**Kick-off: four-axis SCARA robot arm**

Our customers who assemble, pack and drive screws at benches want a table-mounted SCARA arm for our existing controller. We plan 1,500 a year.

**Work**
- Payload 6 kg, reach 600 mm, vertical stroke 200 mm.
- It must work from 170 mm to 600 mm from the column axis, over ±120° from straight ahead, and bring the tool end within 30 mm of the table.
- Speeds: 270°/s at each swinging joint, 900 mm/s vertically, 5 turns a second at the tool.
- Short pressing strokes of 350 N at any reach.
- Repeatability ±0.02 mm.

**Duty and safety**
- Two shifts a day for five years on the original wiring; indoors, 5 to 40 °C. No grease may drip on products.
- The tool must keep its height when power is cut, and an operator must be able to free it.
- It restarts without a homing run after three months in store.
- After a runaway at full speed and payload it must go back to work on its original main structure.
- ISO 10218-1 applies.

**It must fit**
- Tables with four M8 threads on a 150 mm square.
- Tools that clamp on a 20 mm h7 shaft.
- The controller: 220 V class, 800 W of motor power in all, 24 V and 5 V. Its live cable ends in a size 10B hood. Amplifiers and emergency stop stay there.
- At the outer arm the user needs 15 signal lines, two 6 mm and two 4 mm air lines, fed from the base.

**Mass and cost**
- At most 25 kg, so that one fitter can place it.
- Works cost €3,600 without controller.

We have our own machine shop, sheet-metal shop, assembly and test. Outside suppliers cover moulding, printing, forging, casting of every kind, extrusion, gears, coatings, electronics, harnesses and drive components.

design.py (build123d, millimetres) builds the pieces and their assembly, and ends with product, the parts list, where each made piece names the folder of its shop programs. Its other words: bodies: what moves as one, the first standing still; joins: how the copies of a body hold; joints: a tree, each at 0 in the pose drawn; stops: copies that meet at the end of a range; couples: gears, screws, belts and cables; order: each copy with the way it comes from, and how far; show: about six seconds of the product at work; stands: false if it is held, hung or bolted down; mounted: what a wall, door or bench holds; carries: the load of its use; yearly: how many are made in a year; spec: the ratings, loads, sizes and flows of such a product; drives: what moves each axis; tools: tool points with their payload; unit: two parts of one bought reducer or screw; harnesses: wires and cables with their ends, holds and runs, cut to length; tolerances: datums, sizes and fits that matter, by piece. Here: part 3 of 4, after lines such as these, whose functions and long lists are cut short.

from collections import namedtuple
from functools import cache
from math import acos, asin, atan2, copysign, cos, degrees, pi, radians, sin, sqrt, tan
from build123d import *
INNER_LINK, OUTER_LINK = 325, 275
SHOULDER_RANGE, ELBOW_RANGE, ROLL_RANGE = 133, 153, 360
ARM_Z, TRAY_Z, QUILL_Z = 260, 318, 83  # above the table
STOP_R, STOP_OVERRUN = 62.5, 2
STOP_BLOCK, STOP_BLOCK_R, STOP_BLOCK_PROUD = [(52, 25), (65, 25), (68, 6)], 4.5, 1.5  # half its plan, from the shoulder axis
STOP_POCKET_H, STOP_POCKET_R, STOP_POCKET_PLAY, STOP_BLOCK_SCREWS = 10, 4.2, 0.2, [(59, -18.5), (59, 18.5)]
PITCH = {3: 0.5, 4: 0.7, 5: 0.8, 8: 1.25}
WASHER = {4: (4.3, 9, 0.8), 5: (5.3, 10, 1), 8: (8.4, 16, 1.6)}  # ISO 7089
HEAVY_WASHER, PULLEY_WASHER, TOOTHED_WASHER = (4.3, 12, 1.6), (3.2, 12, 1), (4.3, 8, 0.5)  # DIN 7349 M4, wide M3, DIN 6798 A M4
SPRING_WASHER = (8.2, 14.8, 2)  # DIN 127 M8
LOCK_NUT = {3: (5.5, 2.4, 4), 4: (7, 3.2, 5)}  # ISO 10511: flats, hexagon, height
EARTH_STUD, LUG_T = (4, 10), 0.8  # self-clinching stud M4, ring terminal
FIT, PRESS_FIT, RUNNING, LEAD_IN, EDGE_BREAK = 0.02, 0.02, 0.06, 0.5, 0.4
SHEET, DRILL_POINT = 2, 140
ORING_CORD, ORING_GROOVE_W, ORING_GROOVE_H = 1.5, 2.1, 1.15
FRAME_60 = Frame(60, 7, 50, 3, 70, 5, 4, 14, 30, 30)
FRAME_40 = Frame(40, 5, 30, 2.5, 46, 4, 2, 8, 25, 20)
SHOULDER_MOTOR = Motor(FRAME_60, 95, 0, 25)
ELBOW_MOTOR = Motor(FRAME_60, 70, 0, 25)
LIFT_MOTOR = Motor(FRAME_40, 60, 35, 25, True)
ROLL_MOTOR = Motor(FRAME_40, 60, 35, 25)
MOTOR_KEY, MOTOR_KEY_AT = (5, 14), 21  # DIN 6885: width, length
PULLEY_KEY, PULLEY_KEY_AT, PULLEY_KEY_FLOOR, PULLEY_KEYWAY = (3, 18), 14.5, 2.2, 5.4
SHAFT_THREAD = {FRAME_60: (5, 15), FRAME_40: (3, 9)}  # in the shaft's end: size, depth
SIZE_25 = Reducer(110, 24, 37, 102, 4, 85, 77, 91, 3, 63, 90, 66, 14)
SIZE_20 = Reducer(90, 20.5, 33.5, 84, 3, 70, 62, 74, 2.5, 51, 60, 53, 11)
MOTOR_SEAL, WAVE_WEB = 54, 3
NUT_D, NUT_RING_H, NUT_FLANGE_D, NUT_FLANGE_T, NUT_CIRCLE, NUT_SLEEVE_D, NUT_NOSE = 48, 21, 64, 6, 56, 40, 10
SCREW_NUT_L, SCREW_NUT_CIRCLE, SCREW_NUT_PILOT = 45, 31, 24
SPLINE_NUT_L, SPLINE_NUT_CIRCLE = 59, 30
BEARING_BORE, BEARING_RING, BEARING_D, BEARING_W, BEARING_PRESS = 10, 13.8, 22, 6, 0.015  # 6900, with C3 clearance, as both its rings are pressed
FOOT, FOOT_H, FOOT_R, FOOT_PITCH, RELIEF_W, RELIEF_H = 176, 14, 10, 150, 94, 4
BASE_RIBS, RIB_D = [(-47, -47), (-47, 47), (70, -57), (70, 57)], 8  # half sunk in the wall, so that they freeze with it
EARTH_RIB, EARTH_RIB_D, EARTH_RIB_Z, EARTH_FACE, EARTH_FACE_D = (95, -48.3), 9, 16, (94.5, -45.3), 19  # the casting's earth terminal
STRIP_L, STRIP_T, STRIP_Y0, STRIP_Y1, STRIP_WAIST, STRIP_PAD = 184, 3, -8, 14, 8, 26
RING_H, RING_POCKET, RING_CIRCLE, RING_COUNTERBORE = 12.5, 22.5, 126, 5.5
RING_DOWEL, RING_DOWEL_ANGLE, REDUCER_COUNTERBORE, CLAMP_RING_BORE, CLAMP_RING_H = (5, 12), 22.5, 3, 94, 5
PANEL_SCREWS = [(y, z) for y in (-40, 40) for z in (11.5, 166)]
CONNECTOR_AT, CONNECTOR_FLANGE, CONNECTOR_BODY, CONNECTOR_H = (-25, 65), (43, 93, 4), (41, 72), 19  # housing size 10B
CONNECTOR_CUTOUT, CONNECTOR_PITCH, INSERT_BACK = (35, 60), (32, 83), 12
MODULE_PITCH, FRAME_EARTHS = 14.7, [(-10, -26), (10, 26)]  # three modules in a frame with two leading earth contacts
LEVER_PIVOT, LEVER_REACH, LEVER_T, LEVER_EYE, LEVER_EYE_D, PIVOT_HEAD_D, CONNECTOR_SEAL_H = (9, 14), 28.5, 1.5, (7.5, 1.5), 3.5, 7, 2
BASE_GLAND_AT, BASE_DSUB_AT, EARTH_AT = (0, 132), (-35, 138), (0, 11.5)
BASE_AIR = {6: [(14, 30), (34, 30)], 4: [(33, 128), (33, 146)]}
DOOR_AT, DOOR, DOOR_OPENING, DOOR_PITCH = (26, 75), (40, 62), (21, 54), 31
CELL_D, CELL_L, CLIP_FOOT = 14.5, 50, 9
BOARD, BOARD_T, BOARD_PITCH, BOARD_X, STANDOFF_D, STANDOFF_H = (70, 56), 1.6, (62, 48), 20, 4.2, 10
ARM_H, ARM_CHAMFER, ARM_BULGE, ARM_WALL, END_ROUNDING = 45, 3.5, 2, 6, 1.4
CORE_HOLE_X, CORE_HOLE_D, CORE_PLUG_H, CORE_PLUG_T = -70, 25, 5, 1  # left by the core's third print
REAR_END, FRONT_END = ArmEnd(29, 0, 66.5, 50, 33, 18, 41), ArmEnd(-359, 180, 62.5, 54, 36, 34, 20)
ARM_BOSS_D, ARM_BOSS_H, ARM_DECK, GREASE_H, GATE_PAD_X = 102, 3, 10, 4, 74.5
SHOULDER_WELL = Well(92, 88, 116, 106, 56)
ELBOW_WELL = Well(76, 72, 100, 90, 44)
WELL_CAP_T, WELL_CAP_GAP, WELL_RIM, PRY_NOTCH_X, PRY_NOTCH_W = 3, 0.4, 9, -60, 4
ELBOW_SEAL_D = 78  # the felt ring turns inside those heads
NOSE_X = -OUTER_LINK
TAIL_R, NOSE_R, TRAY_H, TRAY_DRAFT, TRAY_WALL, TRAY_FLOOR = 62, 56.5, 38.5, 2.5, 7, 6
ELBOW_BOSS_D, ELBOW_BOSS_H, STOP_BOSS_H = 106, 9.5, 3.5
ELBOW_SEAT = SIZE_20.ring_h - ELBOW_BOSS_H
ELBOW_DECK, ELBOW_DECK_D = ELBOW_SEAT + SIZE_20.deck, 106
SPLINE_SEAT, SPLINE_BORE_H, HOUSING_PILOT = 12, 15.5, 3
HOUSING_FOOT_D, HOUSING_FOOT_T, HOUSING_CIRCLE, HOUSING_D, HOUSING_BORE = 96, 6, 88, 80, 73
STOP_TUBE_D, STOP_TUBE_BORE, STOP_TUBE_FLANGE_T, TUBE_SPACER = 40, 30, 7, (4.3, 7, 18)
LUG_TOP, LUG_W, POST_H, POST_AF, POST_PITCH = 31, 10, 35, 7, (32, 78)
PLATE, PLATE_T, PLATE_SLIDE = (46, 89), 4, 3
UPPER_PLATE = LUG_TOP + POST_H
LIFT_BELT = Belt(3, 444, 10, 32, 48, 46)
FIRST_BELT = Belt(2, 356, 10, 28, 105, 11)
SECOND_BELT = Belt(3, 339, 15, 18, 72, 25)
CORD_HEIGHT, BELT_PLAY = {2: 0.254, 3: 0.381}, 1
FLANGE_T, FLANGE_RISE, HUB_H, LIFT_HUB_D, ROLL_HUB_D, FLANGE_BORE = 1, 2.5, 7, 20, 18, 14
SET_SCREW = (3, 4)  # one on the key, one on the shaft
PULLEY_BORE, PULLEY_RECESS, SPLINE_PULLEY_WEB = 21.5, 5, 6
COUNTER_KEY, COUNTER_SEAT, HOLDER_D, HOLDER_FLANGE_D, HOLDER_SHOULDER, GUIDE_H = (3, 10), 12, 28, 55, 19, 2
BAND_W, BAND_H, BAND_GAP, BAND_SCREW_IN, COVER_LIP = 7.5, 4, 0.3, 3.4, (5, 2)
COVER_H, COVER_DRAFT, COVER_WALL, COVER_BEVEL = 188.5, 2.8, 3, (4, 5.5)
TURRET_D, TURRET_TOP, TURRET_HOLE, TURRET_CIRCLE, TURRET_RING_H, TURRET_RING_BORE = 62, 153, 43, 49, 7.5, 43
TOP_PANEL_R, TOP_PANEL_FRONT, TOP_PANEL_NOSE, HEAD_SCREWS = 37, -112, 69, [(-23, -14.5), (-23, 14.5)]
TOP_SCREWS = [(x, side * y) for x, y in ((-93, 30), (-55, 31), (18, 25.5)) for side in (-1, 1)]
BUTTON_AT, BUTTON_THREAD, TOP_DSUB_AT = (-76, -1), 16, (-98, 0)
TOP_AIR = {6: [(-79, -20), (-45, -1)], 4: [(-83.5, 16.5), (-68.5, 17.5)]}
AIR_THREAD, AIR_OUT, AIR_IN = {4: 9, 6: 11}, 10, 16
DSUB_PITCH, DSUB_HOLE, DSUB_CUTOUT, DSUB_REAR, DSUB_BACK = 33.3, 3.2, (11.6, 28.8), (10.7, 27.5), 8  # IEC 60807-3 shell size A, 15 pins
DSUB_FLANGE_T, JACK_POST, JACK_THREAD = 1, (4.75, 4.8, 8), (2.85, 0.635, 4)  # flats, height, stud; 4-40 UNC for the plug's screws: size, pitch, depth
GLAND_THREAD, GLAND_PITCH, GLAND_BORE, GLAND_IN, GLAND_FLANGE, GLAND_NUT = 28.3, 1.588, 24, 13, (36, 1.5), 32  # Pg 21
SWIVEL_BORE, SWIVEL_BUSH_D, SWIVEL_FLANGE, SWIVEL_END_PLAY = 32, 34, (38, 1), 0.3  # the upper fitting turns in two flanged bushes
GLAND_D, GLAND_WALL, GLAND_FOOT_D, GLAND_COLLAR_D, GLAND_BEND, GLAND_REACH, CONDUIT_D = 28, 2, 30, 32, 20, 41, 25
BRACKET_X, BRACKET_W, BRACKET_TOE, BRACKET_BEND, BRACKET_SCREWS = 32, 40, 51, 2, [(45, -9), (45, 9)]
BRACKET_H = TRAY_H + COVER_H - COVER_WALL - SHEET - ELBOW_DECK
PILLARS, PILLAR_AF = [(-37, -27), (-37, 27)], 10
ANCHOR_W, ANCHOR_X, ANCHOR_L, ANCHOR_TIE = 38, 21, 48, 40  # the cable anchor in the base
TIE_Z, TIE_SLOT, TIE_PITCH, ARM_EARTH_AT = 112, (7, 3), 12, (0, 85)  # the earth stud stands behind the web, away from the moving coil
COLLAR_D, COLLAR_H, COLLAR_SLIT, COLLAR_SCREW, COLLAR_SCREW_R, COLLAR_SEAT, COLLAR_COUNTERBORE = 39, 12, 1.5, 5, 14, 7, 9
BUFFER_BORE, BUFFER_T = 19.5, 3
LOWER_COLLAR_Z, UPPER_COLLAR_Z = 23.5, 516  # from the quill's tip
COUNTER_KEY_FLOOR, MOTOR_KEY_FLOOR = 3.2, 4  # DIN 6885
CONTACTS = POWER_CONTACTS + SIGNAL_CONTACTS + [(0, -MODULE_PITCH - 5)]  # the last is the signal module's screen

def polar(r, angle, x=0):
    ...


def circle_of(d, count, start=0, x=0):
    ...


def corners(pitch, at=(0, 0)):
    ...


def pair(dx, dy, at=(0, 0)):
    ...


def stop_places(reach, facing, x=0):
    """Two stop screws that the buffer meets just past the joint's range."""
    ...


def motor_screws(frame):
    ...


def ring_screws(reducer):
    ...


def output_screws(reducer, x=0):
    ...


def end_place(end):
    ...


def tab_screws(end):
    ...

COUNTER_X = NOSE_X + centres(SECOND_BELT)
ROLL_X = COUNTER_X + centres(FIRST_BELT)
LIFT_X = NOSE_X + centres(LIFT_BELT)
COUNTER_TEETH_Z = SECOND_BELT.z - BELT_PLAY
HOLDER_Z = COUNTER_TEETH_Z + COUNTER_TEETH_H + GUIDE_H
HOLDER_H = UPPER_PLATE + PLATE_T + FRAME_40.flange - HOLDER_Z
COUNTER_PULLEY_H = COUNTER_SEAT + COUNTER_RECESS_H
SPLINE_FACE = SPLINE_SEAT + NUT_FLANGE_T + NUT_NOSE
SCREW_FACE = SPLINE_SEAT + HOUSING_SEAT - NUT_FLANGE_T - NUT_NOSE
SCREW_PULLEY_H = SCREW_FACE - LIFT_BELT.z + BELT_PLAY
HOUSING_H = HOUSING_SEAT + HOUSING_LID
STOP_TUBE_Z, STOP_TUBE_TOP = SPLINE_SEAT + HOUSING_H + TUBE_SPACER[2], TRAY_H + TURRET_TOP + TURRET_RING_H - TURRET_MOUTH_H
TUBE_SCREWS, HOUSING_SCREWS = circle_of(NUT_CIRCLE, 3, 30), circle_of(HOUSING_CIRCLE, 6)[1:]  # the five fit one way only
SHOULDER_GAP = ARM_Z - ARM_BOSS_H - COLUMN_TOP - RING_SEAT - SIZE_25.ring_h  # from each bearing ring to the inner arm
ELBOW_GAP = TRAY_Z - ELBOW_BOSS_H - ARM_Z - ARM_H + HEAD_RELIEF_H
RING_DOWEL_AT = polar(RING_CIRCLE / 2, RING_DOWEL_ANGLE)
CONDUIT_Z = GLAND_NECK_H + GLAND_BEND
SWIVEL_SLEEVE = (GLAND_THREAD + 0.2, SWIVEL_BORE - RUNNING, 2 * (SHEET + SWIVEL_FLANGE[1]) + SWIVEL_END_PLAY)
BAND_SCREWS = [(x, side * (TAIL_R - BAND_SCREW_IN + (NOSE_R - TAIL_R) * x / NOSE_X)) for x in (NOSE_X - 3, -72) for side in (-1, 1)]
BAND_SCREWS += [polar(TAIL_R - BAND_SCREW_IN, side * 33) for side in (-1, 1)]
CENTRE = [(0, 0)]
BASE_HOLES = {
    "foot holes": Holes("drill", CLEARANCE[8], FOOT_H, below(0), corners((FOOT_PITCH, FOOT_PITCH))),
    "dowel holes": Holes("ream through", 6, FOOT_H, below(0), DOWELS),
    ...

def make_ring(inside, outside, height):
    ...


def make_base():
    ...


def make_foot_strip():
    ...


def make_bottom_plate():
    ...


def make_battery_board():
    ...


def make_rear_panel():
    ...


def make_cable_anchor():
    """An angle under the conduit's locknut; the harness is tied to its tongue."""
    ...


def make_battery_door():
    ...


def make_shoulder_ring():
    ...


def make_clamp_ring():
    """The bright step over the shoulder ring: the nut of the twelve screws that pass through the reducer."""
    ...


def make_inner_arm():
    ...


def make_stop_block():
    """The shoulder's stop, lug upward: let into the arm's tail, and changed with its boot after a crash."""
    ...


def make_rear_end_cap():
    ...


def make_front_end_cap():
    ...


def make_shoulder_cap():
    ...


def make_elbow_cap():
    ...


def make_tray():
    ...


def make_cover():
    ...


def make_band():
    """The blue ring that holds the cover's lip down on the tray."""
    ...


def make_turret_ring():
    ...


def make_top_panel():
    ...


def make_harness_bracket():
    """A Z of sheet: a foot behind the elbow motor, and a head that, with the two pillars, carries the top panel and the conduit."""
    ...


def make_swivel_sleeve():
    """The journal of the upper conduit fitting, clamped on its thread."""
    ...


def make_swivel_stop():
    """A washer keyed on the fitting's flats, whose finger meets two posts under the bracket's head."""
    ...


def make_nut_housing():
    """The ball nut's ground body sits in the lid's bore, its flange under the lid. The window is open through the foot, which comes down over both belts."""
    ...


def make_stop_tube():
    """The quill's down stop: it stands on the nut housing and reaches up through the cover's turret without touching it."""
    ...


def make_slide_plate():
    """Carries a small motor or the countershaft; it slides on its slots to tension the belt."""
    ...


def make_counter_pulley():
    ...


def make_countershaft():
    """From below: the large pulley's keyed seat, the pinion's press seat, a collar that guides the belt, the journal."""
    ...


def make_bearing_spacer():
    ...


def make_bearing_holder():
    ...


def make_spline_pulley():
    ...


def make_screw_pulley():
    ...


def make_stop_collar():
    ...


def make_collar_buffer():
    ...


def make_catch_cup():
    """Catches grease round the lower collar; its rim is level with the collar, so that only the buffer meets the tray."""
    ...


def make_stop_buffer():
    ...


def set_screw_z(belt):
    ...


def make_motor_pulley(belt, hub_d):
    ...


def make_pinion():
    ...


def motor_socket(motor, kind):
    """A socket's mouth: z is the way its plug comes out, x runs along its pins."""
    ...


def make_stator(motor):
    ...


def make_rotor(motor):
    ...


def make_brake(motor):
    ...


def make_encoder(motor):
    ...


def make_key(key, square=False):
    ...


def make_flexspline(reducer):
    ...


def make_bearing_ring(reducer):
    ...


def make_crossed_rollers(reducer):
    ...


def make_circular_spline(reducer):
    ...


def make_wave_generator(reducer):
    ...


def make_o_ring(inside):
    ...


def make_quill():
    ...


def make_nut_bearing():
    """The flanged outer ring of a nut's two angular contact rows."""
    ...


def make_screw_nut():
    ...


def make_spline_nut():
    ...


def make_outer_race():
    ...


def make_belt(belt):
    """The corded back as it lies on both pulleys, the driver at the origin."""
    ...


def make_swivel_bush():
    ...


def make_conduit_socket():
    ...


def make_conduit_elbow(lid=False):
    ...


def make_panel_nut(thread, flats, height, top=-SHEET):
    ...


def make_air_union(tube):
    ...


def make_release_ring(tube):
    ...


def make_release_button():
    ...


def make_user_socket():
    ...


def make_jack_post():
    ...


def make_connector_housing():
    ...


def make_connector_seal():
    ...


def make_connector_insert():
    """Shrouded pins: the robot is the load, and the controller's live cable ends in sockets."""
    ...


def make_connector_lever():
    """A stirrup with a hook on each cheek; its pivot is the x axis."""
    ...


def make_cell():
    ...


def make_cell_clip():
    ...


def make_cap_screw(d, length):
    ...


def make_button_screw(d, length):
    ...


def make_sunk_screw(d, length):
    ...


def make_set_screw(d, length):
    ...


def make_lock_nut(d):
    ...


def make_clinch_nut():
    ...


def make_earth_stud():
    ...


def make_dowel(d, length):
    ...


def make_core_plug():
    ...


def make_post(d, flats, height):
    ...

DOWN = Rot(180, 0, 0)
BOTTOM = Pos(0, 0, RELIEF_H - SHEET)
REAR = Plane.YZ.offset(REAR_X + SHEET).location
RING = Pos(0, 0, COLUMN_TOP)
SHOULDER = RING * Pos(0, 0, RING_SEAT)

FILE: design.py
ARM = Pos(0, 0, ARM_Z)
OUTER = Pos(-INNER_LINK, 0, TRAY_Z)
ELBOW = OUTER * Pos(0, 0, ELBOW_SEAT) * DOWN

COVER = OUTER * Pos(0, 0, TRAY_H)
TOP = COVER * Pos(0, 0, COVER_H - COVER_WALL)
BRACKET = OUTER * Pos(0, 0, ELBOW_DECK)
NOSE = OUTER * Pos(NOSE_X, 0, 0)
COUNTER = OUTER * Pos(COUNTER_X, 0, 0)
QUILL = Pos(-INNER_LINK - OUTER_LINK, 0, QUILL_Z)
SHOULDER_SHAFT = SHOULDER * Pos(0, 0, -SIZE_25.deck)
ELBOW_SHAFT = ELBOW * Pos(0, 0, -SIZE_20.deck) * Rot(0, 0, 90)
LIFT_SHAFT = OUTER * Pos(LIFT_X, 0, UPPER_PLATE + PLATE_T) * DOWN
ROLL_SHAFT = OUTER * Pos(ROLL_X, 0, LUG_TOP + PLATE_T) * DOWN * Rot(0, 0, -90)
LIFT_PULLEY = OUTER * Pos(LIFT_X, 0, LIFT_BELT.z - BELT_PLAY)
ROLL_PULLEY = OUTER * Pos(ROLL_X, 0, FIRST_BELT.z - BELT_PLAY) * Rot(0, 0, 90)
PLATES = [OUTER * Pos(x, 0, z) for x, z in ((ROLL_X, LUG_TOP), (COUNTER_X, UPPER_PLATE), (LIFT_X, UPPER_PLATE))]
GLANDS = [REAR * Pos(*BASE_GLAND_AT) * Rot(0, 0, 90), TOP * Pos(0, 0, SWIVEL_FLANGE[1])]
SWIVEL_FOOT = GLANDS[1] * Pos(0, 0, -SWIVEL_SLEEVE[2])
USER_SOCKETS = [panel * Pos(*at, -SHEET - DSUB_FLANGE_T) for panel, at in ((REAR, BASE_DSUB_AT), (TOP, TOP_DSUB_AT))]  # flanges behind the panels
UNIONS = {tube: [panel * Pos(*p) * Rot(0, 0, 90) for panel, air in ((REAR, BASE_AIR), (TOP, TOP_AIR)) for p in air[tube]] for tube in AIR_THREAD}
EARTHS = [Pos(*EARTH_RIB, EARTH_RIB_Z) * DOWN, BRACKET * Pos(BRACKET_X + SHEET, *ARM_EARTH_AT) * Rot(0, 90, 0)]  # the faces under the ring terminals
EARTH_STACKS = [face * Pos(0, 0, LUG_T) for face in EARTHS] + [REAR * Pos(*EARTH_AT)]  # the last is the installer's, outside
EARTH_TOPS = [stack * Pos(0, 0, WASHER[4][2] + TOOTHED_WASHER[2]) for stack in EARTH_STACKS]
ANCHOR = GLANDS[0] * Pos(0, 0, -SHEET) * DOWN
CONNECTOR = REAR * Pos(*CONNECTOR_AT)
CELL = REAR * Pos(*DOOR_AT, -CLIP_FOOT - CELL_D / 2)
COLLARS = [QUILL * Pos(0, 0, LOWER_COLLAR_Z + COLLAR_H) * Rot(0, 180, 0), QUILL * Pos(0, 0, UPPER_COLLAR_Z) * Rot(0, 0, 180)]
STRIP_Z = FOOT_H + 2 * WASHER[8][2]
FOOT_STACK = STRIP_Z + STRIP_T + WASHER[8][2] + SPRING_WASHER[2]  # the foot screws are drawn as far as the table's face


def on(frame, points, z, turn=Rot()):
    return [frame * Pos(x, y, z) * turn for x, y in points]


if __name__ == "__main__":
    cap, button, sunk = make_cap_screw, make_button_screw, make_sunk_screw
    washer = {d: make_ring(*sizes) for d, sizes in WASHER.items()}
    spring_washer, heavy_washer, standoff = make_ring(*SPRING_WASHER), make_ring(*HEAVY_WASHER), make_ring(3, STANDOFF_D, STANDOFF_H)
    inner_race, outer_race = make_ring(BEARING_BORE, BEARING_RING, BEARING_W), make_outer_race()
    strip, plate, post, collar, buffer = make_foot_strip(), make_slide_plate(), make_post(4, POST_AF, POST_H), make_stop_collar(), make_collar_buffer()
    clinch_nut, earth_nut, lock_nut = make_clinch_nut(), make_panel_nut(4, 7, 3.2, 3.2), {d: make_lock_nut(d) for d in LOCK_NUT}
    motor_seal, stop_buffer, motor_key, nut_bearing = make_o_ring(MOTOR_SEAL), make_stop_buffer(), make_key(MOTOR_KEY), make_nut_bearing()
    pulley_key, lever, toothed_washer = make_key(PULLEY_KEY), make_connector_lever(), make_ring(*TOOTHED_WASHER)
    tube_spacer, pillar, elbow_lid = make_ring(*TUBE_SPACER), make_post(5, PILLAR_AF, BRACKET_H), make_conduit_elbow(lid=True)
    gland, elbow, gland_nut, user_socket = make_conduit_socket(), make_conduit_elbow(), make_panel_nut(GLAND_THREAD, GLAND_NUT, 5), make_user_socket()
    jack_post, swivel_bush = make_jack_post(), make_swivel_bush()
    union, release = {t: make_air_union(t) for t in AIR_THREAD}, {t: make_release_ring(t) for t in AIR_THREAD}
    union_nut = {t: make_panel_nut(d, d + 3, 3) for t, d in AIR_THREAD.items()}
    table, feet, board_holes = Location(), corners((FOOT_PITCH, FOOT_PITCH)), corners(BOARD_PITCH, (BOARD_X, 0))
    stop_block = ARM * Pos(0, 0, -STOP_BLOCK_PROUD) * DOWN
    stop_roots = [stop_block * Pos(STOP_R, 0), OUTER * Pos(-STOP_R, 0, -STOP_BOSS_H) * DOWN]
    wave_webs = [shaft * Pos(0, 0, FRAME_60.shaft_l + WAVE_WEB) for shaft in (SHOULDER_SHAFT, ELBOW_SHAFT)]
    bearings = [COUNTER * Pos(0, 0, z) for z in (HOLDER_Z, HOLDER_Z + HOLDER_H - BEARING_W)]
    shaft_ends = [COUNTER * Pos(0, 0, HOLDER_Z + HOLDER_H), COUNTER * Pos(0, 0, COUNTER_TEETH_Z - COUNTER_SEAT) * DOWN]
    clinched = on(TOP, TOP_SCREWS, -SHEET, DOWN) + on(REAR, pair(DOOR_PITCH, 0, DOOR_AT), -SHEET, DOWN)
    set_screws = [pulley * Rot(0, 0, turn) * Pos(tip + SET_SCREW[1], 0, set_screw_z(belt)) * Rot(0, 90, 0)
                  for pulley, belt in ((LIFT_PULLEY, LIFT_BELT), (ROLL_PULLEY, FIRST_BELT)) for turn, tip in ((0, PULLEY_KEY_FLOOR + PULLEY_KEY[0]), (90, FRAME_40.shaft / 2))]
    assembly = Compound(children=[
        table * make_base(),  # Base-1
        BOTTOM * make_bottom_plate(),  # Bottom plate-1
        *[p * button(3, 8) for p in on(BOTTOM, BASE_RIBS, 0, DOWN)],  # Bottom plate screw
        *[p * standoff for p in on(BOTTOM, board_holes, 0)],  # Board standoff
        BOTTOM * Pos(BOARD_X, 0, STANDOFF_H) * make_battery_board(),  # Battery board-1
        *[p * button(3, 8) for p in on(BOTTOM, board_holes, STANDOFF_H + BOARD_T)],  # Board screw
        *[p * washer[8] for z in (FOOT_H, FOOT_H + WASHER[8][2], STRIP_Z + STRIP_T) for p in on(table, feet, z)],  # Foot washer
        *[Rot(0, 0, turn) * Pos(0, FOOT_PITCH / 2, STRIP_Z) * strip for turn in (0, 180)],  # Foot strip
        *[p * spring_washer for p in on(table, feet, STRIP_Z + STRIP_T + WASHER[8][2])],  # Spring washer
        *[p * cap(8, FOOT_STACK) for p in on(table, feet, FOOT_STACK)],  # Foot screw
        RING * make_shoulder_ring(),  # Shoulder ring-1
        RING * Pos(*RING_DOWEL_AT, -BASE_HOLES["ring dowel hole"].depth) * make_dowel(*RING_DOWEL),  # Ring dowel-1
        *[p * cap(5, 16) for p in on(RING, circle_of(RING_CIRCLE, 8), RING_H - RING_COUNTERBORE)],  # Ring screw
        *[p * cap(8, 12) for p in on(RING, stop_places(SHOULDER_RANGE, 180), RING_H)],  # Shoulder stop screw
        SHOULDER * make_flexspline(SIZE_25),  # Shoulder flexspline-1
        SHOULDER * make_bearing_ring(SIZE_25),  # Shoulder bearing ring-1
        SHOULDER * Pos(0, 0, SIZE_25.ring_h) * make_clamp_ring(),  # Reducer clamp ring-1
        SHOULDER * make_crossed_rollers(SIZE_25),  # Shoulder crossed rollers-1
        SHOULDER * make_circular_spline(SIZE_25),  # Shoulder circular spline-1
        SHOULDER * make_wave_generator(SIZE_25),  # Shoulder wave generator-1
        SHOULDER * Pos(0, 0, ORING_GROOVE_H / 2) * make_o_ring(SIZE_25.brim_seal),  # Shoulder brim O-ring-1
        SHOULDER * Pos(0, 0, SIZE_25.length - ORING_GROOVE_H / 2) * make_o_ring(SIZE_25.out_seal),  # Shoulder output O-ring-1
        SHOULDER * Pos(0, 0, SIZE_25.ring_h) * make_ring(SIZE_25.out_d, CLAMP_RING_BORE - RUNNING, SHOULDER_GAP),  # Shoulder gap seal-1
        *[p * cap(4, 40) for p in on(SHOULDER_SHAFT, ring_screws(SIZE_25), REDUCER_COUNTERBORE, DOWN)],  # Shoulder reducer screw
        *[p * cap(4, 20) for p in on(SHOULDER, output_screws(SIZE_25), SIZE_25.length + ARM_DECK)],  # Shoulder output screw
        SHOULDER_SHAFT * make_stator(SHOULDER_MOTOR),  # Shoulder stator-1
        SHOULDER_SHAFT * make_rotor(SHOULDER_MOTOR),  # Shoulder rotor-1
        SHOULDER_SHAFT * make_encoder(SHOULDER_MOTOR),  # Shoulder encoder-1
        *[p * cap(5, 16) for shaft in (SHOULDER_SHAFT, ELBOW_SHAFT) for p in on(shaft, motor_screws(FRAME_60), -FRAME_60.flange, DOWN)],  # Motor screw
        *[shaft * Pos(0, 0, ORING_GROOVE_H / 2) * motor_seal for shaft in (SHOULDER_SHAFT, ELBOW_SHAFT)],  # Motor O-ring
        *[shaft * Pos(MOTOR_KEY_FLOOR, 0, MOTOR_KEY_AT) * motor_key for shaft in (SHOULDER_SHAFT, ELBOW_SHAFT)],  # Motor key
        *[p * washer[5] for p in wave_webs],  # Wave generator washer
        *[p * Pos(0, 0, WASHER[5][2]) * cap(5, 16) for p in wave_webs],  # Wave generator screw, thread lock
        ARM * make_inner_arm(),  # Inner arm-1
        ARM * Pos(CORE_HOLE_X, 0, LEAD_IN) * make_core_plug(),  # Core plug-1
        ARM * end_place(REAR_END) * make_rear_end_cap(),  # Rear end cap-1
        ARM * end_place(FRONT_END) * make_front_end_cap(),  # Front end cap-1
        *[p * sunk(3, 8) for p in on(ARM, tab_screws(REAR_END) + tab_screws(FRONT_END), 0, DOWN)],  # End cap screw
        ARM * Pos(0, 0, ARM_H - WELL_CAP_T) * make_shoulder_cap(),  # Shoulder cap-1
        *[p * sunk(3, 8) for p in on(ARM, pair(SHOULDER_WELL.circle, 0), ARM_H)],  # Shoulder cap screw
        ARM * Pos(-INNER_LINK, 0, WELL_CAP_T) * DOWN * make_elbow_cap(),  # Elbow cap-1
        *[p * sunk(3, 8) for p in on(ARM, pair(ELBOW_WELL.circle, 0, (-INNER_LINK, 0)), 0, DOWN)],  # Elbow cap screw
        *[p * cap(8, 12) for p in on(ARM, stop_places(ELBOW_RANGE, 0, -INNER_LINK), ARM_H)],  # Elbow stop screw
        stop_block * make_stop_block(),  # Stop block-1
        *[p * cap(5, 16) for p in on(stop_block, STOP_BLOCK_SCREWS, -RING_COUNTERBORE)],  # Stop block screw
        *[p * stop_buffer for p in stop_roots],  # Stop buffer
        ELBOW * make_flexspline(SIZE_20),  # Elbow flexspline-1
        ELBOW * make_bearing_ring(SIZE_20),  # Elbow bearing ring-1
        ELBOW * make_crossed_rollers(SIZE_20),  # Elbow crossed rollers-1
        ELBOW * make_circular_spline(SIZE_20),  # Elbow circular spline-1
        ELBOW * Rot(0, 0, 90) * make_wave_generator(SIZE_20),  # Elbow wave generator-1
        ELBOW * Pos(0, 0, ORING_GROOVE_H / 2) * make_o_ring(SIZE_20.brim_seal),  # Elbow brim O-ring-1
        ELBOW * Pos(0, 0, SIZE_20.length - ORING_GROOVE_H / 2) * make_o_ring(SIZE_20.out_seal),  # Elbow output O-ring-1
        ELBOW * Pos(0, 0, SIZE_20.ring_h) * make_ring(SIZE_20.out_d, ELBOW_SEAL_D, ELBOW_GAP),  # Elbow gap seal-1
        *[p * cap(3, 30) for p in on(ELBOW, ring_screws(SIZE_20), SIZE_20.ring_h)],  # Elbow reducer screw
        *[p * cap(3, 20) for p in on(ELBOW, output_screws(SIZE_20), SIZE_20.length + ARM_DECK)],  # Elbow output screw
        ELBOW_SHAFT * make_stator(ELBOW_MOTOR),  # Elbow stator-1
        ELBOW_SHAFT * make_rotor(ELBOW_MOTOR),  # Elbow rotor-1
        ELBOW_SHAFT * make_encoder(ELBOW_MOTOR),  # Elbow encoder-1
        OUTER * make_tray(),  # Outer arm tray-1
        NOSE * Pos(0, 0, SPLINE_FACE) * DOWN * nut_bearing,  # Spline nut bearing-1
        NOSE * Pos(0, 0, SPLINE_FACE) * DOWN * make_spline_nut(),  # Spline nut-1
        *[p * cap(4, 12) for p in on(NOSE, circle_of(NUT_CIRCLE, 6), SPLINE_SEAT + NUT_FLANGE_T)],  # Spline flange screw
        NOSE * Pos(0, 0, COUNTER_TEETH_Z) * make_spline_pulley(),  # Spline pulley-1
        *[p * cap(4, 12) for p in on(NOSE, circle_of(SPLINE_NUT_CIRCLE, 4, 45), SPLINE_FACE + SPLINE_PULLEY_WEB)],  # Spline pulley screw
        NOSE * Pos(0, 0, SPLINE_SEAT) * make_nut_housing(),  # Nut housing-1
        *[p * cap(4, 12) for p in on(NOSE, HOUSING_SCREWS, SPLINE_SEAT + HOUSING_FOOT_T)],  # Housing screw
        NOSE * Pos(0, 0, SCREW_FACE) * nut_bearing,  # Ball nut bearing-1
        NOSE * Pos(0, 0, SCREW_FACE) * make_screw_nut(),  # Ball nut-1
        *[p * cap(4, 16) for p in on(NOSE, circle_of(NUT_CIRCLE, 6), SCREW_FACE + NUT_NOSE, DOWN)],  # Ball nut flange screw
        *[p * tube_spacer for p in on(NOSE, TUBE_SCREWS, SPLINE_SEAT + HOUSING_H)],  # Stop tube spacer
        NOSE * Pos(0, 0, STOP_TUBE_Z) * make_stop_tube(),  # Stop tube-1
        *[p * cap(4, 35) for p in on(NOSE, TUBE_SCREWS, STOP_TUBE_Z + STOP_TUBE_FLANGE_T)],  # Stop tube screw
        NOSE * Pos(0, 0, SCREW_FACE - SCREW_PULLEY_H) * make_screw_pulley(),  # Ball nut pulley-1
        *[p * cap(4, 16) for p in on(NOSE, circle_of(SCREW_NUT_CIRCLE, 4, 45), SCREW_FACE - SCREW_PULLEY_H + PULLEY_RECESS, DOWN)],  # Ball nut pulley screw
        QUILL * make_quill(),  # Quill-1
        *[p * collar for p in COLLARS],  # Stop collar
        *[p * Pos(COLLAR_SCREW_R, -COLLAR_SEAT, COLLAR_H / 2) * Rot(90, 0, 0) * cap(COLLAR_SCREW, 16) for p in COLLARS],  # Collar screw
        *[QUILL * Pos(0, 0, z) * buffer for z in (LOWER_COLLAR_Z + COLLAR_H, UPPER_COLLAR_Z - BUFFER_T)],  # Collar buffer
        QUILL * Pos(0, 0, LOWER_COLLAR_Z) * make_catch_cup(),  # Catch cup-1
        *[p * post for x in (COUNTER_X, LIFT_X) for p in on(OUTER, corners(POST_PITCH, (x, 0)), LUG_TOP)],  # Post
        *[p * plate for p in PLATES],  # Slide plate
        *[p * washer[4] for place in PLATES for p in on(place, corners(POST_PITCH), PLATE_T)],  # Plate washer
        *[p * cap(4, 12) for place in PLATES for p in on(place, corners(POST_PITCH), PLATE_T + WASHER[4][2])],  # Plate screw
        *[p * cap(4, 10) for shaft in (ROLL_SHAFT, LIFT_SHAFT) for p in on(shaft, motor_screws(FRAME_40), -FRAME_40.flange, DOWN)],  # Small motor screw
        LIFT_SHAFT * make_stator(LIFT_MOTOR),  # Lift stator-1
        LIFT_SHAFT * make_rotor(LIFT_MOTOR),  # Lift rotor-1
        LIFT_SHAFT * make_brake(LIFT_MOTOR),  # Lift brake-1
        LIFT_SHAFT * make_encoder(LIFT_MOTOR),  # Lift encoder-1
        LIFT_PULLEY * make_motor_pulley(LIFT_BELT, LIFT_HUB_D),  # Lift motor pulley-1
        LIFT_PULLEY * DOWN * make_ring(*PULLEY_WASHER),  # Pulley end washer-1
        LIFT_PULLEY * DOWN * Pos(0, 0, PULLEY_WASHER[2]) * button(3, 8),  # Pulley end screw, thread lock-1
        *[shaft * Pos(PULLEY_KEY_FLOOR, 0, PULLEY_KEY_AT) * pulley_key for shaft in (LIFT_SHAFT, ROLL_SHAFT)],  # Pulley key
        *[p * make_set_screw(*SET_SCREW) for p in set_screws],  # Pulley set screw, thread lock
        OUTER * Pos(LIFT_X, 0, LIFT_BELT.z) * make_belt(LIFT_BELT),  # Lift belt-1
        ROLL_SHAFT * make_stator(ROLL_MOTOR),  # Roll stator-1
        ROLL_SHAFT * make_rotor(ROLL_MOTOR),  # Roll rotor-1
        ROLL_SHAFT * make_brake(ROLL_MOTOR),  # Roll brake-1
        ROLL_SHAFT * make_encoder(ROLL_MOTOR),  # Roll encoder-1
        ROLL_PULLEY * make_motor_pulley(FIRST_BELT, ROLL_HUB_D),  # Roll motor pulley-1
        OUTER * Pos(ROLL_X, 0, FIRST_BELT.z) * make_belt(FIRST_BELT),  # First roll belt-1
        COUNTER * Pos(0, 0, SECOND_BELT.z) * make_belt(SECOND_BELT),  # Second roll belt-1
        COUNTER * Pos(0, 0, COUNTER_TEETH_Z) * make_countershaft(),  # Countershaft-1
        COUNTER * Pos(0, 0, COUNTER_TEETH_Z - COUNTER_PULLEY_H) * make_counter_pulley(),  # Countershaft pulley-1
        COUNTER * Pos(COUNTER_KEY_FLOOR, 0, COUNTER_TEETH_Z - COUNTER_SEAT + LEAD_IN + COUNTER_KEY[1] / 2) * make_key(COUNTER_KEY, square=True),  # Countershaft key-1
        COUNTER * Pos(0, 0, COUNTER_TEETH_Z) * make_pinion(),  # Countershaft pinion-1
        COUNTER * Pos(0, 0, HOLDER_Z) * make_bearing_holder(),  # Bearing holder-1
        *[p * cap(4, 10) for p in on(COUNTER, motor_screws(FRAME_40), HOLDER_Z + HOLDER_H)],  # Holder screw
        *[p * inner_race for p in bearings],  # Bearing inner ring
        *[p * outer_race for p in bearings],  # Bearing outer ring
        COUNTER * Pos(0, 0, HOLDER_Z + BEARING_W) * make_bearing_spacer(),  # Bearing spacer-1
        *[p * heavy_washer for p in shaft_ends],  # Shaft end washer
        *[p * Pos(0, 0, HEAVY_WASHER[2]) * button(4, 10) for p in shaft_ends],  # Shaft end screw, thread lock
        BRACKET * make_harness_bracket(),  # Harness bracket-1
        *[p * button(4, 8) for p in on(BRACKET, BRACKET_SCREWS, SHEET)],  # Bracket screw, thread lock
        *[p * pillar for p in on(BRACKET, PILLARS, 0)],  # Panel pillar
        *[p * button(5, 10) for p in on(TOP, PILLARS, 0)],  # Pillar screw, thread lock
        COVER * make_cover(),  # Cover-1
        COVER * make_band(),  # Cover foot ring-1
        *[p * button(3, 10) for p in on(COVER, BAND_SCREWS, BAND_H)],  # Cover screw
        COVER * Pos(NOSE_X, 0, TURRET_TOP) * make_turret_ring(),  # Turret ring-1
        *[p * button(3, 8) for p in on(COVER, circle_of(TURRET_CIRCLE, 3, 0, NOSE_X), TURRET_TOP - 2 * COVER_WALL, DOWN)],  # Turret screw
        TOP * Pos(0, 0, -SHEET) * make_top_panel(),  # Top panel-1
        *[p * button(3, 8) for p in on(TOP, HEAD_SCREWS, 0)],  # Top panel screw
        *[p * button(3, 8) for p in on(TOP, TOP_SCREWS, COVER_WALL)],  # Roof screw
        *[p * clinch_nut for p in clinched],  # Clinch nut
        TOP * Pos(*BUTTON_AT) * make_release_button(),  # Brake release button-1
        TOP * Pos(*BUTTON_AT) * Rot(0, 0, 90) * make_panel_nut(BUTTON_THREAD, 19, 3),  # Button nut-1
        REAR * Pos(0, 0, -SHEET) * make_rear_panel(),  # Rear panel-1
        *[p * button(4, 8) for p in on(REAR, PANEL_SCREWS, 0)],  # Rear panel screw
        *[p * gland for p in GLANDS],  # Conduit socket
        *[p * elbow for p in GLANDS],  # Conduit elbow
        *[p * elbow_lid for p in GLANDS],  # Conduit elbow lid
        ANCHOR * make_cable_anchor(),  # Cable anchor-1
        *[p * swivel_bush for p in (TOP, TOP * Pos(0, 0, -2 * SHEET) * DOWN)],  # Swivel bush
        SWIVEL_FOOT * make_swivel_sleeve(),  # Swivel sleeve-1
        SWIVEL_FOOT * Pos(0, 0, -SHEET) * make_swivel_stop(),  # Swivel stop-1
        *[p * standoff for p in on(TOP, HEAD_SCREWS, -SHEET, DOWN)],  # Swivel stop post
        *[p * gland_nut for p in (GLANDS[0] * Pos(0, 0, -SHEET), SWIVEL_FOOT)],  # Conduit locknut
        *[p * user_socket for p in USER_SOCKETS],  # User socket
        *[p * jack_post for place in USER_SOCKETS for p in on(place, pair(0, DSUB_PITCH), DSUB_FLANGE_T + SHEET, Rot(0, 0, 90))],  # Jack post
        *[p * lock_nut[3] for place in USER_SOCKETS for p in on(place, pair(0, DSUB_PITCH), 0, DOWN)],  # User socket nut
        *[p * union[6] for p in UNIONS[6]],  # Large air union
        *[p * release[6] for p in UNIONS[6]],  # Large release ring
        *[p * union_nut[6] for p in UNIONS[6]],  # Large union nut
        *[p * union[4] for p in UNIONS[4]],  # Small air union
        *[p * release[4] for p in UNIONS[4]],  # Small release ring
        *[p * union_nut[4] for p in UNIONS[4]],  # Small union nut
        CONNECTOR * make_connector_housing(),  # Connector housing-1
        CONNECTOR * make_connector_seal(),  # Connector seal-1
        CONNECTOR * make_connector_insert(),  # Connector insert-1
        *[CONNECTOR * Rot(0, 0, turn) * Pos(0, *LEVER_PIVOT) * lever for turn in (0, 180)],  # Connector lever
        *[p * button(4, 12) for p in on(CONNECTOR, corners(CONNECTOR_PITCH), CONNECTOR_FLANGE[2])],  # Connector screw
        *[p * lock_nut[4] for p in on(CONNECTOR, corners(CONNECTOR_PITCH), -SHEET, DOWN)],  # Connector nut
        *[p * washer[4] for p in EARTH_STACKS],  # Earth washer
        *[p * Pos(0, 0, WASHER[4][2]) * toothed_washer for p in EARTH_STACKS],  # Earth lock washer
        *[p * cap(4, 10) for p in EARTH_TOPS[::2]],  # Earth screw
        EARTHS[1] * Pos(0, 0, -SHEET) * make_earth_stud(),  # Earth stud-1
        EARTH_TOPS[1] * earth_nut,  # Earth nut-1
        REAR * Pos(*DOOR_AT) * make_battery_door(),  # Battery door-1
        *[p * button(3, 8) for p in on(REAR, [DOOR_AT] + pair(DOOR_PITCH, 0, DOOR_AT), SHEET)],  # Door screw
        REAR * Pos(*DOOR_AT) * make_cell_clip(),  # Cell clip-1
        CELL * make_cell(),  # Encoder cell-1
    ])


# ---------------------------------------------------------------- wiring
# Rails, all from the controller through the modular connector on the rear panel:
#   motor phases, 220 V class, one amplifier an axis: J1 2.6 A (7.8 peak), J2 1.6 A (4.7), J3 and J4 0.9 A (2.7), each with an earth core back to its amplifier
#   24 V 0.3 A each: the lift and roll brakes, on the controller's brake output; the release button goes back to its input there, in a pair whose screen is earthed at that end
#   when the mains fail, the release box is plugged in instead of the controller and feeds the brakes through contacts 13 to 16
#   5 V 0.15 A and a data pair for each encoder, through the screened module and the battery board, which adds 3.6 V from the cell (0.4 mA, only while the controller is off)
# Protective earth comes in on the two leading contacts of the connector's frame: one wire goes to the base casting, one to the outer arm's stud.
# Each encoder's screen has a pin of its own at both ends; the board joins the screens to the base and hands them on to the signal module's shell.
# The emergency stop is the controller's: it cuts the phases and lets both brakes close; it also has to short the phases of J1 and J2, which is to be settled before production.
# User lines from panel to panel: 15 cores in three screened cables, whose drains go to the shells of both sockets; two 6 mm and two 4 mm air tubes.
AXES, ENCODER_LINES = ("J1", "J2", "J3", "J4"), ("5V", "0V", "SD+", "SD-")
MOTOR_AMPS = {"J1": 2.6, "J2": 1.6, "J3": 0.9, "J4": 0.9}
PHASES = (("U", "red"), ("V", "white"), ("W", "black"), ("PE", "green-yellow"))
ENCODER_COLOURS = ("red", "black", "blue", "violet", "orange", "brown", "grey")  # the last is the sleeved drain wire
INSULATION = "PTFE 600 V flex"  # on all single wires, as 24 V and 220 V share the conduit
SIGNAL_CABLE = {"kind": "7x0.08 screened robot cable, three twisted pairs and drain", "d": 3.6}
MOTORS = dict(zip(AXES, ((SHOULDER_SHAFT, SHOULDER_MOTOR), (ELBOW_SHAFT, ELBOW_MOTOR), (LIFT_SHAFT, LIFT_MOTOR), (ROLL_SHAFT, ROLL_MOTOR))))


def spot(frame, x=0, y=0, z=0):
    return [round(v, 2) for v in (frame * Pos(x, y, z)).position]

def way(frame, x=0, y=0, z=0):
    return [round(v) for v in (frame * Pos(x, y, z)).position - frame.position]


def motor_plug(axis, kind):
    shaft, motor = MOTORS[axis]
    mouth = shaft * motor_socket(motor, kind).location
    name = dict(zip(AXES, ("Shoulder", "Elbow", "Lift", "Roll")))[axis]
    part, plug = ("encoder", "Micro-Fit 2x4") if kind == "encoder" else ("brake", "Mini-Fit 2x3") if motor.brake else ("stator", "Mini-Fit 2x2")
    return {"on": f"{name} {part}-1", "by": plug, "at": spot(mouth), "out": way(mouth, z=1), "row": way(mouth, x=1), "keyed": "axis label and lead length"}


def panel_end(copy, by, frame, depth, pins=()):
    end = {"on": copy, "by": by, "at": spot(frame, z=-depth), "out": way(frame, z=-1), "row": way(frame, y=1)}
    return {**end, "pins": {str(k): spot(frame, x, y, -depth) for k, (x, y) in pins}} if pins else end


def contacts(first, last):
    pins = list(enumerate(CONTACTS, 1))[first - 1:last]
    end = panel_end("Connector insert-1", "ferrule", CONNECTOR, INSERT_BACK, pins)
    return {**end, "at": spot(CONNECTOR, 0, sum(y for _, (_, y) in pins) / len(pins), -INSERT_BACK)}


def frame_earth(k):
    return panel_end("Connector insert-1", "ferrule", CONNECTOR * Pos(*FRAME_EARTHS[k]), INSERT_BACK)


def board_plug(reference):
    return {"board": "Battery board-1", "ref": reference, "keyed": "axis label"}


def earth_lug(copy, frame, out):
    return {"on": copy, "by": "ring M4", "at": spot(frame), "out": out, "row": way(frame, z=1)}


def phase_wires(axis, end, first):
    size = {"J1": "AWG20", "J2": "AWG22"}.get(axis, "AWG24")
    return [["PE" if line == "PE" else f"{axis}_{line}", f"{end}.{first + k}", f"{axis} motor.{k + 1}", f"{size} {colour} {INSULATION}", 0 if line == "PE" else MOTOR_AMPS[axis]]
            for k, (line, colour) in enumerate(PHASES)]


def encoder_cable(axis):
    nets = [f"{axis}_{line}" for line in ENCODER_LINES] + ["VBAT", "GND", "SCREEN"]
    return {**SIGNAL_CABLE, "from": f"{axis} board", "to": f"{axis} encoder",
            "cores": [[net, str(k), str(k), colour, 0.15 if k < 3 else 0.01] for k, (net, colour) in enumerate(zip(nets, ENCODER_COLOURS), 1)]}


DSUB_PINS = [(k + 1, (1.4 if k < 8 else -1.4, 2.74 * (k - 3.5 if k < 8 else k - 11))) for k in range(15)]
DSUB_SCREENS = [(16 + k, (DSUB_REAR[0] / 2 - 1, 8 * (k - 1))) for k in range(3)]  # tabs on the shell
AIR_ENDS = {f"air {tube}-{k}": panel_end(f"{size} air union-{k}", "fitting", frame, AIR_IN)
            for tube, size in ((6, "Large"), (4, "Small")) for k, frame in enumerate(UNIONS[tube], 1)}
CONDUIT_WAY = [[144, 0, 205], [129, 0, 252], [84, 0, 324], [16, 0, 399], [-55, 0, 457], [-124, 0, 503], [-190, 0, 539], [-245, 0, 565]]
SWIVEL_WAY = [[-319, 0, 563], [-325, 0, 535]]
SERVICE_LOOP = [*SWIVEL_WAY, [-335, -8, 500], [-355, 2, 472], [-345, 27, 455], [-314, 24, 452]]  # an open coil round the elbow axis
TUBE_LOOP = [*SWIVEL_WAY, [-342, -3, 500], [-378, -14, 484], [-415, -31, 458], [-432, -32, 425], [-405, -32, 398], [-376, -30, 420]]  # down and up again beside the small motors
BASE_FAN = [66, 0, 136]

# free lengths: from the tie in the base to each end, and from the tie on the bracket to each end
BASE_TAILS = {"power": 160, "frame": 124, "user 1": 175, "air 6-1": 190, "air 6-2": 195, "air 4-1": 135, "air 4-2": 135, "J2 board": 185, "J3 board": 180, "J4 board": 175}
ARM_TAILS = {"earth": 65, "button": 155, "user 2": 178, "air 4-3": 170, "air 4-4": 155,
             "J2 motor": 65, "J3 motor": 140, "J4 motor": 150, "J2 encoder": 145, "J3 encoder": 165, "J4 encoder": 175}
CELL_PLUG = [80, 40, 60]  # just behind the door, which draws it out

HARNESSES = [
    # at the base end all crimp contacts pass the conduit and its fittings bare, and then latch into their housings
    {"name": "Arm", "after": "Conduit locknut-2",
     "ends": {"power": contacts(1, 19), "frame": frame_earth(1), "earth": earth_lug("Earth stud-1", EARTHS[1], [0, -1, 0]), **AIR_ENDS,
              **{f"user {k}": panel_end(f"User socket-{k}", "ferrule", frame, DSUB_BACK, DSUB_PINS + DSUB_SCREENS) for k, frame in enumerate(USER_SOCKETS, 1)},
              "button": panel_end("Brake release button-1", "spade 2.8", TOP * Pos(*BUTTON_AT), 16, list(enumerate(pair(0, 6), 1))),
              **{f"{axis} board": {**board_plug(f"J{k}"), "fitted_in_place": True} for k, axis in enumerate(AXES[1:], 3)},
              **{f"{axis} motor": motor_plug(axis, "power") for axis in AXES[1:]},
              **{f"{axis} encoder": motor_plug(axis, "encoder") for axis in AXES[1:]}},
     # the conduit takes the shoulder's twist; the bundle turns with the upper fitting, not in it, and below it takes the swivel's twist in two free lengths:
     # the wires and small tubes in a braided coil, and the two large tubes, which bear less, in a longer loop of their own
     "holds": {"base tie": {"tie": "Cable anchor-1", "at": spot(ANCHOR, ANCHOR_X - 11, 0, ANCHOR_TIE), "along": [1, 0, 0]},
               "base clip": {"by": "Conduit elbow-1", "at": spot(GLANDS[0], GLAND_REACH - 2, 0, CONDUIT_Z), "along": [0, 0, 1]},
               "arm clip": {"by": "Conduit elbow-2", "at": spot(GLANDS[1], GLAND_REACH - 2, 0, CONDUIT_Z), "along": [-1, 0, 0.15]},
               "arm tie": {"tie": "Harness bracket-1", "at": spot(BRACKET, BRACKET_X - 9, 0, TIE_Z), "along": [0, -1, 0]},
               "tube tie": {"tie": "Panel pillar-1", "at": spot(BRACKET * Pos(*PILLARS[0]), -PILLAR_AF - 1, -1, TIE_Z), "along": [0, 0, 1]}},
     "runs": [{"via": ["base clip", 620, *CONDUIT_WAY, "arm clip"], "cover": "conduit 20"},
              {"via": ["base tie", 92, [116, 0, 131], [142, 0, 141], "base clip"], "cover": "braid"},
              {"via": ["arm clip", 250, *SERVICE_LOOP, "arm tie"], "cover": "braid"},
              *[[end, length, BASE_FAN, "base tie"] for end, length in BASE_TAILS.items()],
              ["arm clip", 360, *TUBE_LOOP, "tube tie"], ["tube tie", 86, "air 6-3"], ["tube tie", 83, "air 6-4"],
              *[["arm tie", length, end] for end, length in ARM_TAILS.items()]],
     "wires": [*phase_wires("J2", "power", 1), *phase_wires("J3", "power", 5), *phase_wires("J4", "power", 9),
               *[[f"{axis}_BRAKE{pole}", f"power.{first + k}", f"{axis} motor.{5 + k}", f"AWG26 {colour} {INSULATION}", 0.3]
                 for axis, first in (("J3", 13), ("J4", 15)) for k, (pole, colour) in enumerate((("+", "yellow"), ("-", "blue")))],
               ["PE", "frame.1", "earth.1", f"1.5 mm2 green-yellow {INSULATION}"]],
     "cables": [*[encoder_cable(axis) for axis in AXES[1:]],
                *[{**SIGNAL_CABLE, "from": "user 1", "to": "user 2",
                   "cores": [[f"USER{k}", str(k), str(k), "grey", 0.3] for k, _ in row] + [["USER_SCREEN", str(tab), str(tab), "black", 0.01]]}
                  for row, (tab, _) in zip((DSUB_PINS[:5], DSUB_PINS[5:10], DSUB_PINS[10:]), DSUB_SCREENS)],
                {"kind": "3x0.08 screened robot cable, one twisted pair and drain", "d": 2.8, "from": "power", "to": "button",
                 "cores": [["RELEASE_24V", "17", "1", "orange", 0.3], ["RELEASE", "18", "2", "grey", 0.3], ["RELEASE_SCREEN", "19", None, "black", 0.01]]},
                *[{"kind": f"PU hose {tube}x{bore_d}", "d": tube, "from": f"air {tube}-{k}", "to": f"air {tube}-{k + 2}"} for tube, bore_d in ((6, 4), (4, 2.5)) for k in (1, 2)]]},
    {"name": "Shoulder power", "after": "@bracket",
     "ends": {"power": contacts(20, 23), "J1 motor": motor_plug("J1", "power")},
     "runs": [{"via": ["power", 130, [65, -22, 56], [42, -14, 70], "J1 motor"], "cover": "twisted"}], "wires": phase_wires("J1", "power", 20)},
    {"name": "Earth bond", "after": "Base-1",
     "ends": {"frame": frame_earth(0), "casting": earth_lug("Earth screw-1", EARTHS[0], [0, 1, 0])},
     "runs": [["frame", 130, "casting"]], "wires": [["PE", "frame.1", "casting.1", f"1.5 mm2 green-yellow {INSULATION}"]]},
    {"name": "Shoulder encoder", "after": "@shoulder drive",
     "ends": {"J1 board": board_plug("J2"), "J1 encoder": motor_plug("J1", "encoder")},
     "runs": [["J1 board", 95, "J1 encoder"]], "cables": [encoder_cable("J1")]},
    {"name": "Encoder trunk", "after": "@bracket",
     "ends": {"signals": contacts(25, 45), "trunk": board_plug("J1")},
     "runs": [["signals", 136, "trunk"]],
     "cables": [{"kind": "17x0.08 screened cable, eight twisted pairs and drain", "d": 5.9, "from": "signals", "to": "trunk",
                 "cores": [[f"{axis}_{line}", str(25 + 4 * k + n), str(1 + 4 * k + n), ENCODER_COLOURS[n], 0.15] for k, axis in enumerate(AXES) for n, line in enumerate(ENCODER_LINES)]
                 + [["SCREEN", "45", "17", ENCODER_COLOURS[-1], 0.01]]}]},
    {"name": "Cell extension", "after": "@bracket",
     "ends": {"board": board_plug("J6"), "socket": {"by": "JST SM 2", "at": CELL_PLUG, "out": [0, 0, -1], "mates": "Cell lead.plug"}},
     "runs": [["board", 150, "socket"]], "wires": [["CELL", "board.1", "socket.1", "AWG26 red", 0.001], ["GND", "board.2", "socket.2", "AWG26 black", 0.001]]},
    {"name": "Cell lead", "after": "@rear panel",
     "ends": {"plug": {"by": "JST SM 2", "at": CELL_PLUG, "out": [0, 0, 1], "mates": "Cell extension.socket"},
              "cell": {"on": "Encoder cell-1", "by": "lead", "at": spot(CELL, 0, 20, -CELL_D / 2), "out": [-1, 0, 0]}},
     "runs": [["plug", 50, "cell"]], "wires": [["CELL", "plug.1", "cell.1", "AWG26 red", 0.001], ["GND", "plug.2", "cell.2", "AWG26 black", 0.001]]},
]


# ---------------------------------------------------------------- the product
def many(name, last, first=1):
    return [f"{name}-{k}" for k in range(first, last + 1)]


def one(*names):
    return [f"{name}-1" for name in names]


def put(copies, way, travel=40):
    return {"put": [copies] if isinstance(copies, str) else copies, "from": way, "travel": travel}


def group(name, first, *steps):
    return {"group": name, "steps": [{"put": [first] if isinstance(first, str) else first}, *steps]}


def made(folder, material, finish):
    return {"folder": folder, "material": material, "finish": finish}


def unit(name, material, finish, grams, threads=()):
    return {"bought": name, "material": material, "finish": finish, "grams": grams, "threads": list(threads)}


def threads(d, z0, z1, at=CENTRE, male=False, pitch=None):
    return [{"male": male, "d": d, "pitch": pitch or PITCH[d], "from": [x, y, z0], "to": [x, y, z1]} for x, y in at]


def standard(name, *pieces, finish="stainless steel"):
    return {piece: {"bought": name, "finish": finish} for piece in pieces}


def motor_pieces(axis, motor, name, grams):
    d, depth = SHAFT_THREAD[motor.frame]
    shaft_thread = threads(d, motor.frame.shaft_l, motor.frame.shaft_l - depth)
    return {f"{axis} stator": unit(name, "steel", "black paint", grams[0]),
            f"{axis} rotor": unit(name, "steel", "steel", grams[1], shaft_thread),
            f"{axis} encoder": unit(name, "PBT-GF30", "dark grey plastic", grams[2])}


def motor_pulley_piece(belt, hub_d, grams):
    name = f"flanged timing pulley {belt.pitch}GT, {belt.driver} teeth, for a {belt.width} mm belt, bore 8 H7 with 3 mm keyway and two M3 holes"
    holes = [{"male": False, "d": SET_SCREW[0], "pitch": PITCH[SET_SCREW[0]], "from": [*polar(hub_d / 2, turn), set_screw_z(belt)], "to": [*polar(r, turn), set_screw_z(belt)]}
             for turn, r in ((0, PULLEY_KEYWAY), (90, FRAME_40.shaft / 2))]
    return unit(name, "steel C45", BLACKENED, grams, holes)


def reducer_pieces(axis, reducer, name, grams):
    return {f"{axis} flexspline": unit(name, "steel", "steel", grams[0]),
            f"{axis} bearing ring": unit(name, "steel", "steel", grams[1]),
            f"{axis} crossed rollers": unit(name, "steel", "chrome", grams[2]),
            f"{axis} circular spline": unit(name, "steel", "steel", grams[3], threads(reducer.screw, reducer.length, reducer.length - 12, output_screws(reducer))),
            f"{axis} wave generator": unit(name, "steel", "steel", grams[4])}


def reducer_parts(axis):
    return [f"{axis} {part}-1" for part in ("flexspline", "bearing ring", "crossed rollers", "circular spline", "wave generator")]


def motor_parts(axis):
    return [f"{axis} {part}-1" for part in ("stator", "encoder", "rotor")]


def union_pieces(size, tube, colour, grams):
    name, d = f"bulkhead push-in union for {tube} mm tube", AIR_THREAD[tube]
    return {f"{size} air union": unit(name, "brass", "brass", grams, threads(d, 0, -AIR_IN, male=True, pitch=0.75)),
            f"{size} release ring": unit(name, "acetal (POM)", colour, 0.2),
            f"{size} union nut": unit(f"panel nut M{d}x0.75", "brass", "nickel", 1, threads(d, -SHEET, -SHEET - 3, pitch=0.75))}


def fit(x, z, d, size="H7", **more):
    return {"at": [x, 0, z], "d": d, "size": size, "ra": 1.6, **more}


def hinge(name, on_body, moves, frame, **more):
    return {"name": name, "type": "hinge", "on": on_body, "moves": moves, "at": list(frame.position), "axis": UP, **more}


UP, UNDER, BACK, FRONT, FAR, NEAR = [0, 0, 1], [0, 0, -1], [1, 0, 0], [-1, 0, 0], [0, 1, 0], [0, -1, 0]
SILVER, BLUE, BLACKENED = "#c6c7c9 metallic paint", "#1f63c4", "blackened steel"
CAST, BAR = "aluminium A356", "aluminium 6061-T6"
BALL_SCREW = "rotary nut ball screw 2020, 20 mm lead, on a hollow splined shaft 20 h7, with angular contact bearings"
BALL_SPLINE = "rotary ball spline nut for a 20 mm shaft, with angular contact bearings"
COUNTER_BEARING = "deep groove ball bearing 6900 ZZ C3, 10 x 22 x 6"
BRAKED_MOTOR = "AC servo motor 100 W 220 V 0.32 N m 5000 rpm with absolute encoder and 24 V brake 0.32 N m"
CONDUIT_FITTING = "divisible elbow conduit fitting with brass thread Pg 21 and snap-on lid, for 25 mm conduit"
ROBOT_SOCKET = "heavy-duty modular bulkhead connector size 10B, two levers, male: 24 pins 250 V 10 A, 20 screened signal pins, leading earth"
WAVE_SCREW, SHAFT_SCREW, BRACKET_SCREW, PILLAR_SCREW, HUB_SCREW, PULLEY_SCREW = (
    f"{name} screw, thread lock" for name in ("Wave generator", "Shaft end", "Bracket", "Pillar", "Pulley set", "Pulley end"))
TOP_AIR_PARTS = [copy for size in ("Large", "Small") for part in ("air union", "release ring", "union nut") for copy in many(f"{size} {part}", 4, 3)]

product = {
    "name": "Four-axis SCARA robot arm, 600 mm reach, 6 kg",
    "yearly": 1500,
    "pieces": {
        "Base": made("base", CAST, SILVER),
        "Bottom plate": made("bottom_plate", "galvanised steel DX51D", "zinc steel"),
        "Battery board": made("battery_board", "FR4", "green"),
        "Foot strip": made("foot_strip", "stainless steel 304", "stainless steel"),
        "Rear panel": made("rear_panel", "galvanised steel DX51D", "zinc steel"),
        "Battery door": made("battery_door", "galvanised steel DX51D", "zinc steel"),
        "Cable anchor": made("cable_anchor", "galvanised steel DX51D", "zinc steel"),
        "Shoulder ring": made("shoulder_ring", BAR, "aluminium"),
        "Reducer clamp ring": made("clamp_ring", "steel C45", "nickel"),
        "Inner arm": made("inner_arm", CAST, SILVER),
        "Rear end cap": made("rear_end_cap", "ABS", SILVER),
        "Front end cap": made("front_end_cap", "ABS", SILVER),
        "Shoulder cap": made("shoulder_cap", "aluminium 5052-H32", SILVER),
        "Elbow cap": made("elbow_cap", "aluminium 5052-H32", SILVER),
        "Stop block": made("stop_block", "alloy steel 42CrMo4", BLACKENED),  # quenched and tempered bar, 30 HRC
        "Stop buffer": made("stop_buffer", "TPU", "#cfcb8e plastic"),
        "Outer arm tray": made("tray", CAST, SILVER),
        "Nut housing": made("nut_housing", BAR, "aluminium"),
        "Stop tube": made("stop_tube", BAR, "black anodised"),
        "Slide plate": made("slide_plate", "mild steel S235", "zinc steel"),
        "Spline pulley": made("spline_pulley", BAR, "aluminium"),
        "Ball nut pulley": made("screw_pulley", BAR, "aluminium"),
        "Countershaft pulley": made("counter_pulley", BAR, "aluminium"),
        "Countershaft": made("countershaft", "steel C45", BLACKENED),
        "Bearing holder": made("bearing_holder", BAR, "aluminium"),
        "Bearing spacer": made("bearing_spacer", "free-cutting steel 11SMnPb30", BLACKENED),
        "Stop collar": made("stop_collar", "stainless steel 303", "stainless steel"),
        "Collar buffer": made("collar_buffer", "TPU", "#cfcb8e plastic"),
        "Catch cup": made("catch_cup", BAR, "black anodised"),
        "Harness bracket": made("harness_bracket", "galvanised steel DX51D", "zinc steel"),
        "Swivel sleeve": made("swivel_sleeve", "stainless steel 303", "stainless steel"),
        "Swivel stop": made("swivel_stop", "galvanised steel DX51D", "zinc steel"),
        "Cover": made("cover", "ABS V0", "#f1f1f2 plastic"),
        "Cover foot ring": made("band", "ABS", f"{BLUE} plastic"),
        "Turret ring": made("turret_ring", BAR, f"{BLUE} anodised"),
        "Top panel": made("top_panel", "galvanised steel DX51D", "zinc steel"),
        **motor_pieces("Shoulder", SHOULDER_MOTOR, "AC servo motor 400 W 220 V 1.27 N m 5000 rpm with absolute encoder and oil seal", (1030, 420, 90)),
        **motor_pieces("Elbow", ELBOW_MOTOR, "AC servo motor 200 W 220 V 0.64 N m 5000 rpm with absolute encoder and oil seal", (720, 290, 90)),
        **motor_pieces("Lift", LIFT_MOTOR, BRAKED_MOTOR, (330, 130, 50)),
        **motor_pieces("Roll", ROLL_MOTOR, f"{BRAKED_MOTOR}, axial plugs", (330, 130, 50)),
        "Lift brake": unit(BRAKED_MOTOR, "steel", "black paint", 270),
        "Roll brake": unit(f"{BRAKED_MOTOR}, axial plugs", "steel", "black paint", 270),
        "Lift motor pulley": motor_pulley_piece(LIFT_BELT, LIFT_HUB_D, 82),
        "Roll motor pulley": motor_pulley_piece(FIRST_BELT, ROLL_HUB_D, 30),
        "Countershaft pinion": unit("timing pulley 3GT, 18 teeth, for a 15 mm belt, without flanges, bore 10 H7", "steel C45", BLACKENED, 14),
        **reducer_pieces("Shoulder", SIZE_25, "strain wave reducer SHG-25-80-2SH, size 25, 80:1, with crossed roller bearing", (170, 390, 40, 520, 190)),
        **reducer_pieces("Elbow", SIZE_20, "strain wave reducer SHG-20-80-2SH, size 20, 80:1, with crossed roller bearing", (115, 235, 25, 310, 125)),
        **standard(f"ORING {SIZE_25.brim_seal}x1.5", "Shoulder brim O-ring", finish="black rubber"),
        **standard(f"ORING {SIZE_25.out_seal}x1.5", "Shoulder output O-ring", finish="black rubber"),
        **standard(f"ORING {SIZE_20.brim_seal}x1.5", "Elbow brim O-ring", finish="black rubber"),
        **standard(f"ORING {SIZE_20.out_seal}x1.5", "Elbow output O-ring", finish="black rubber"),
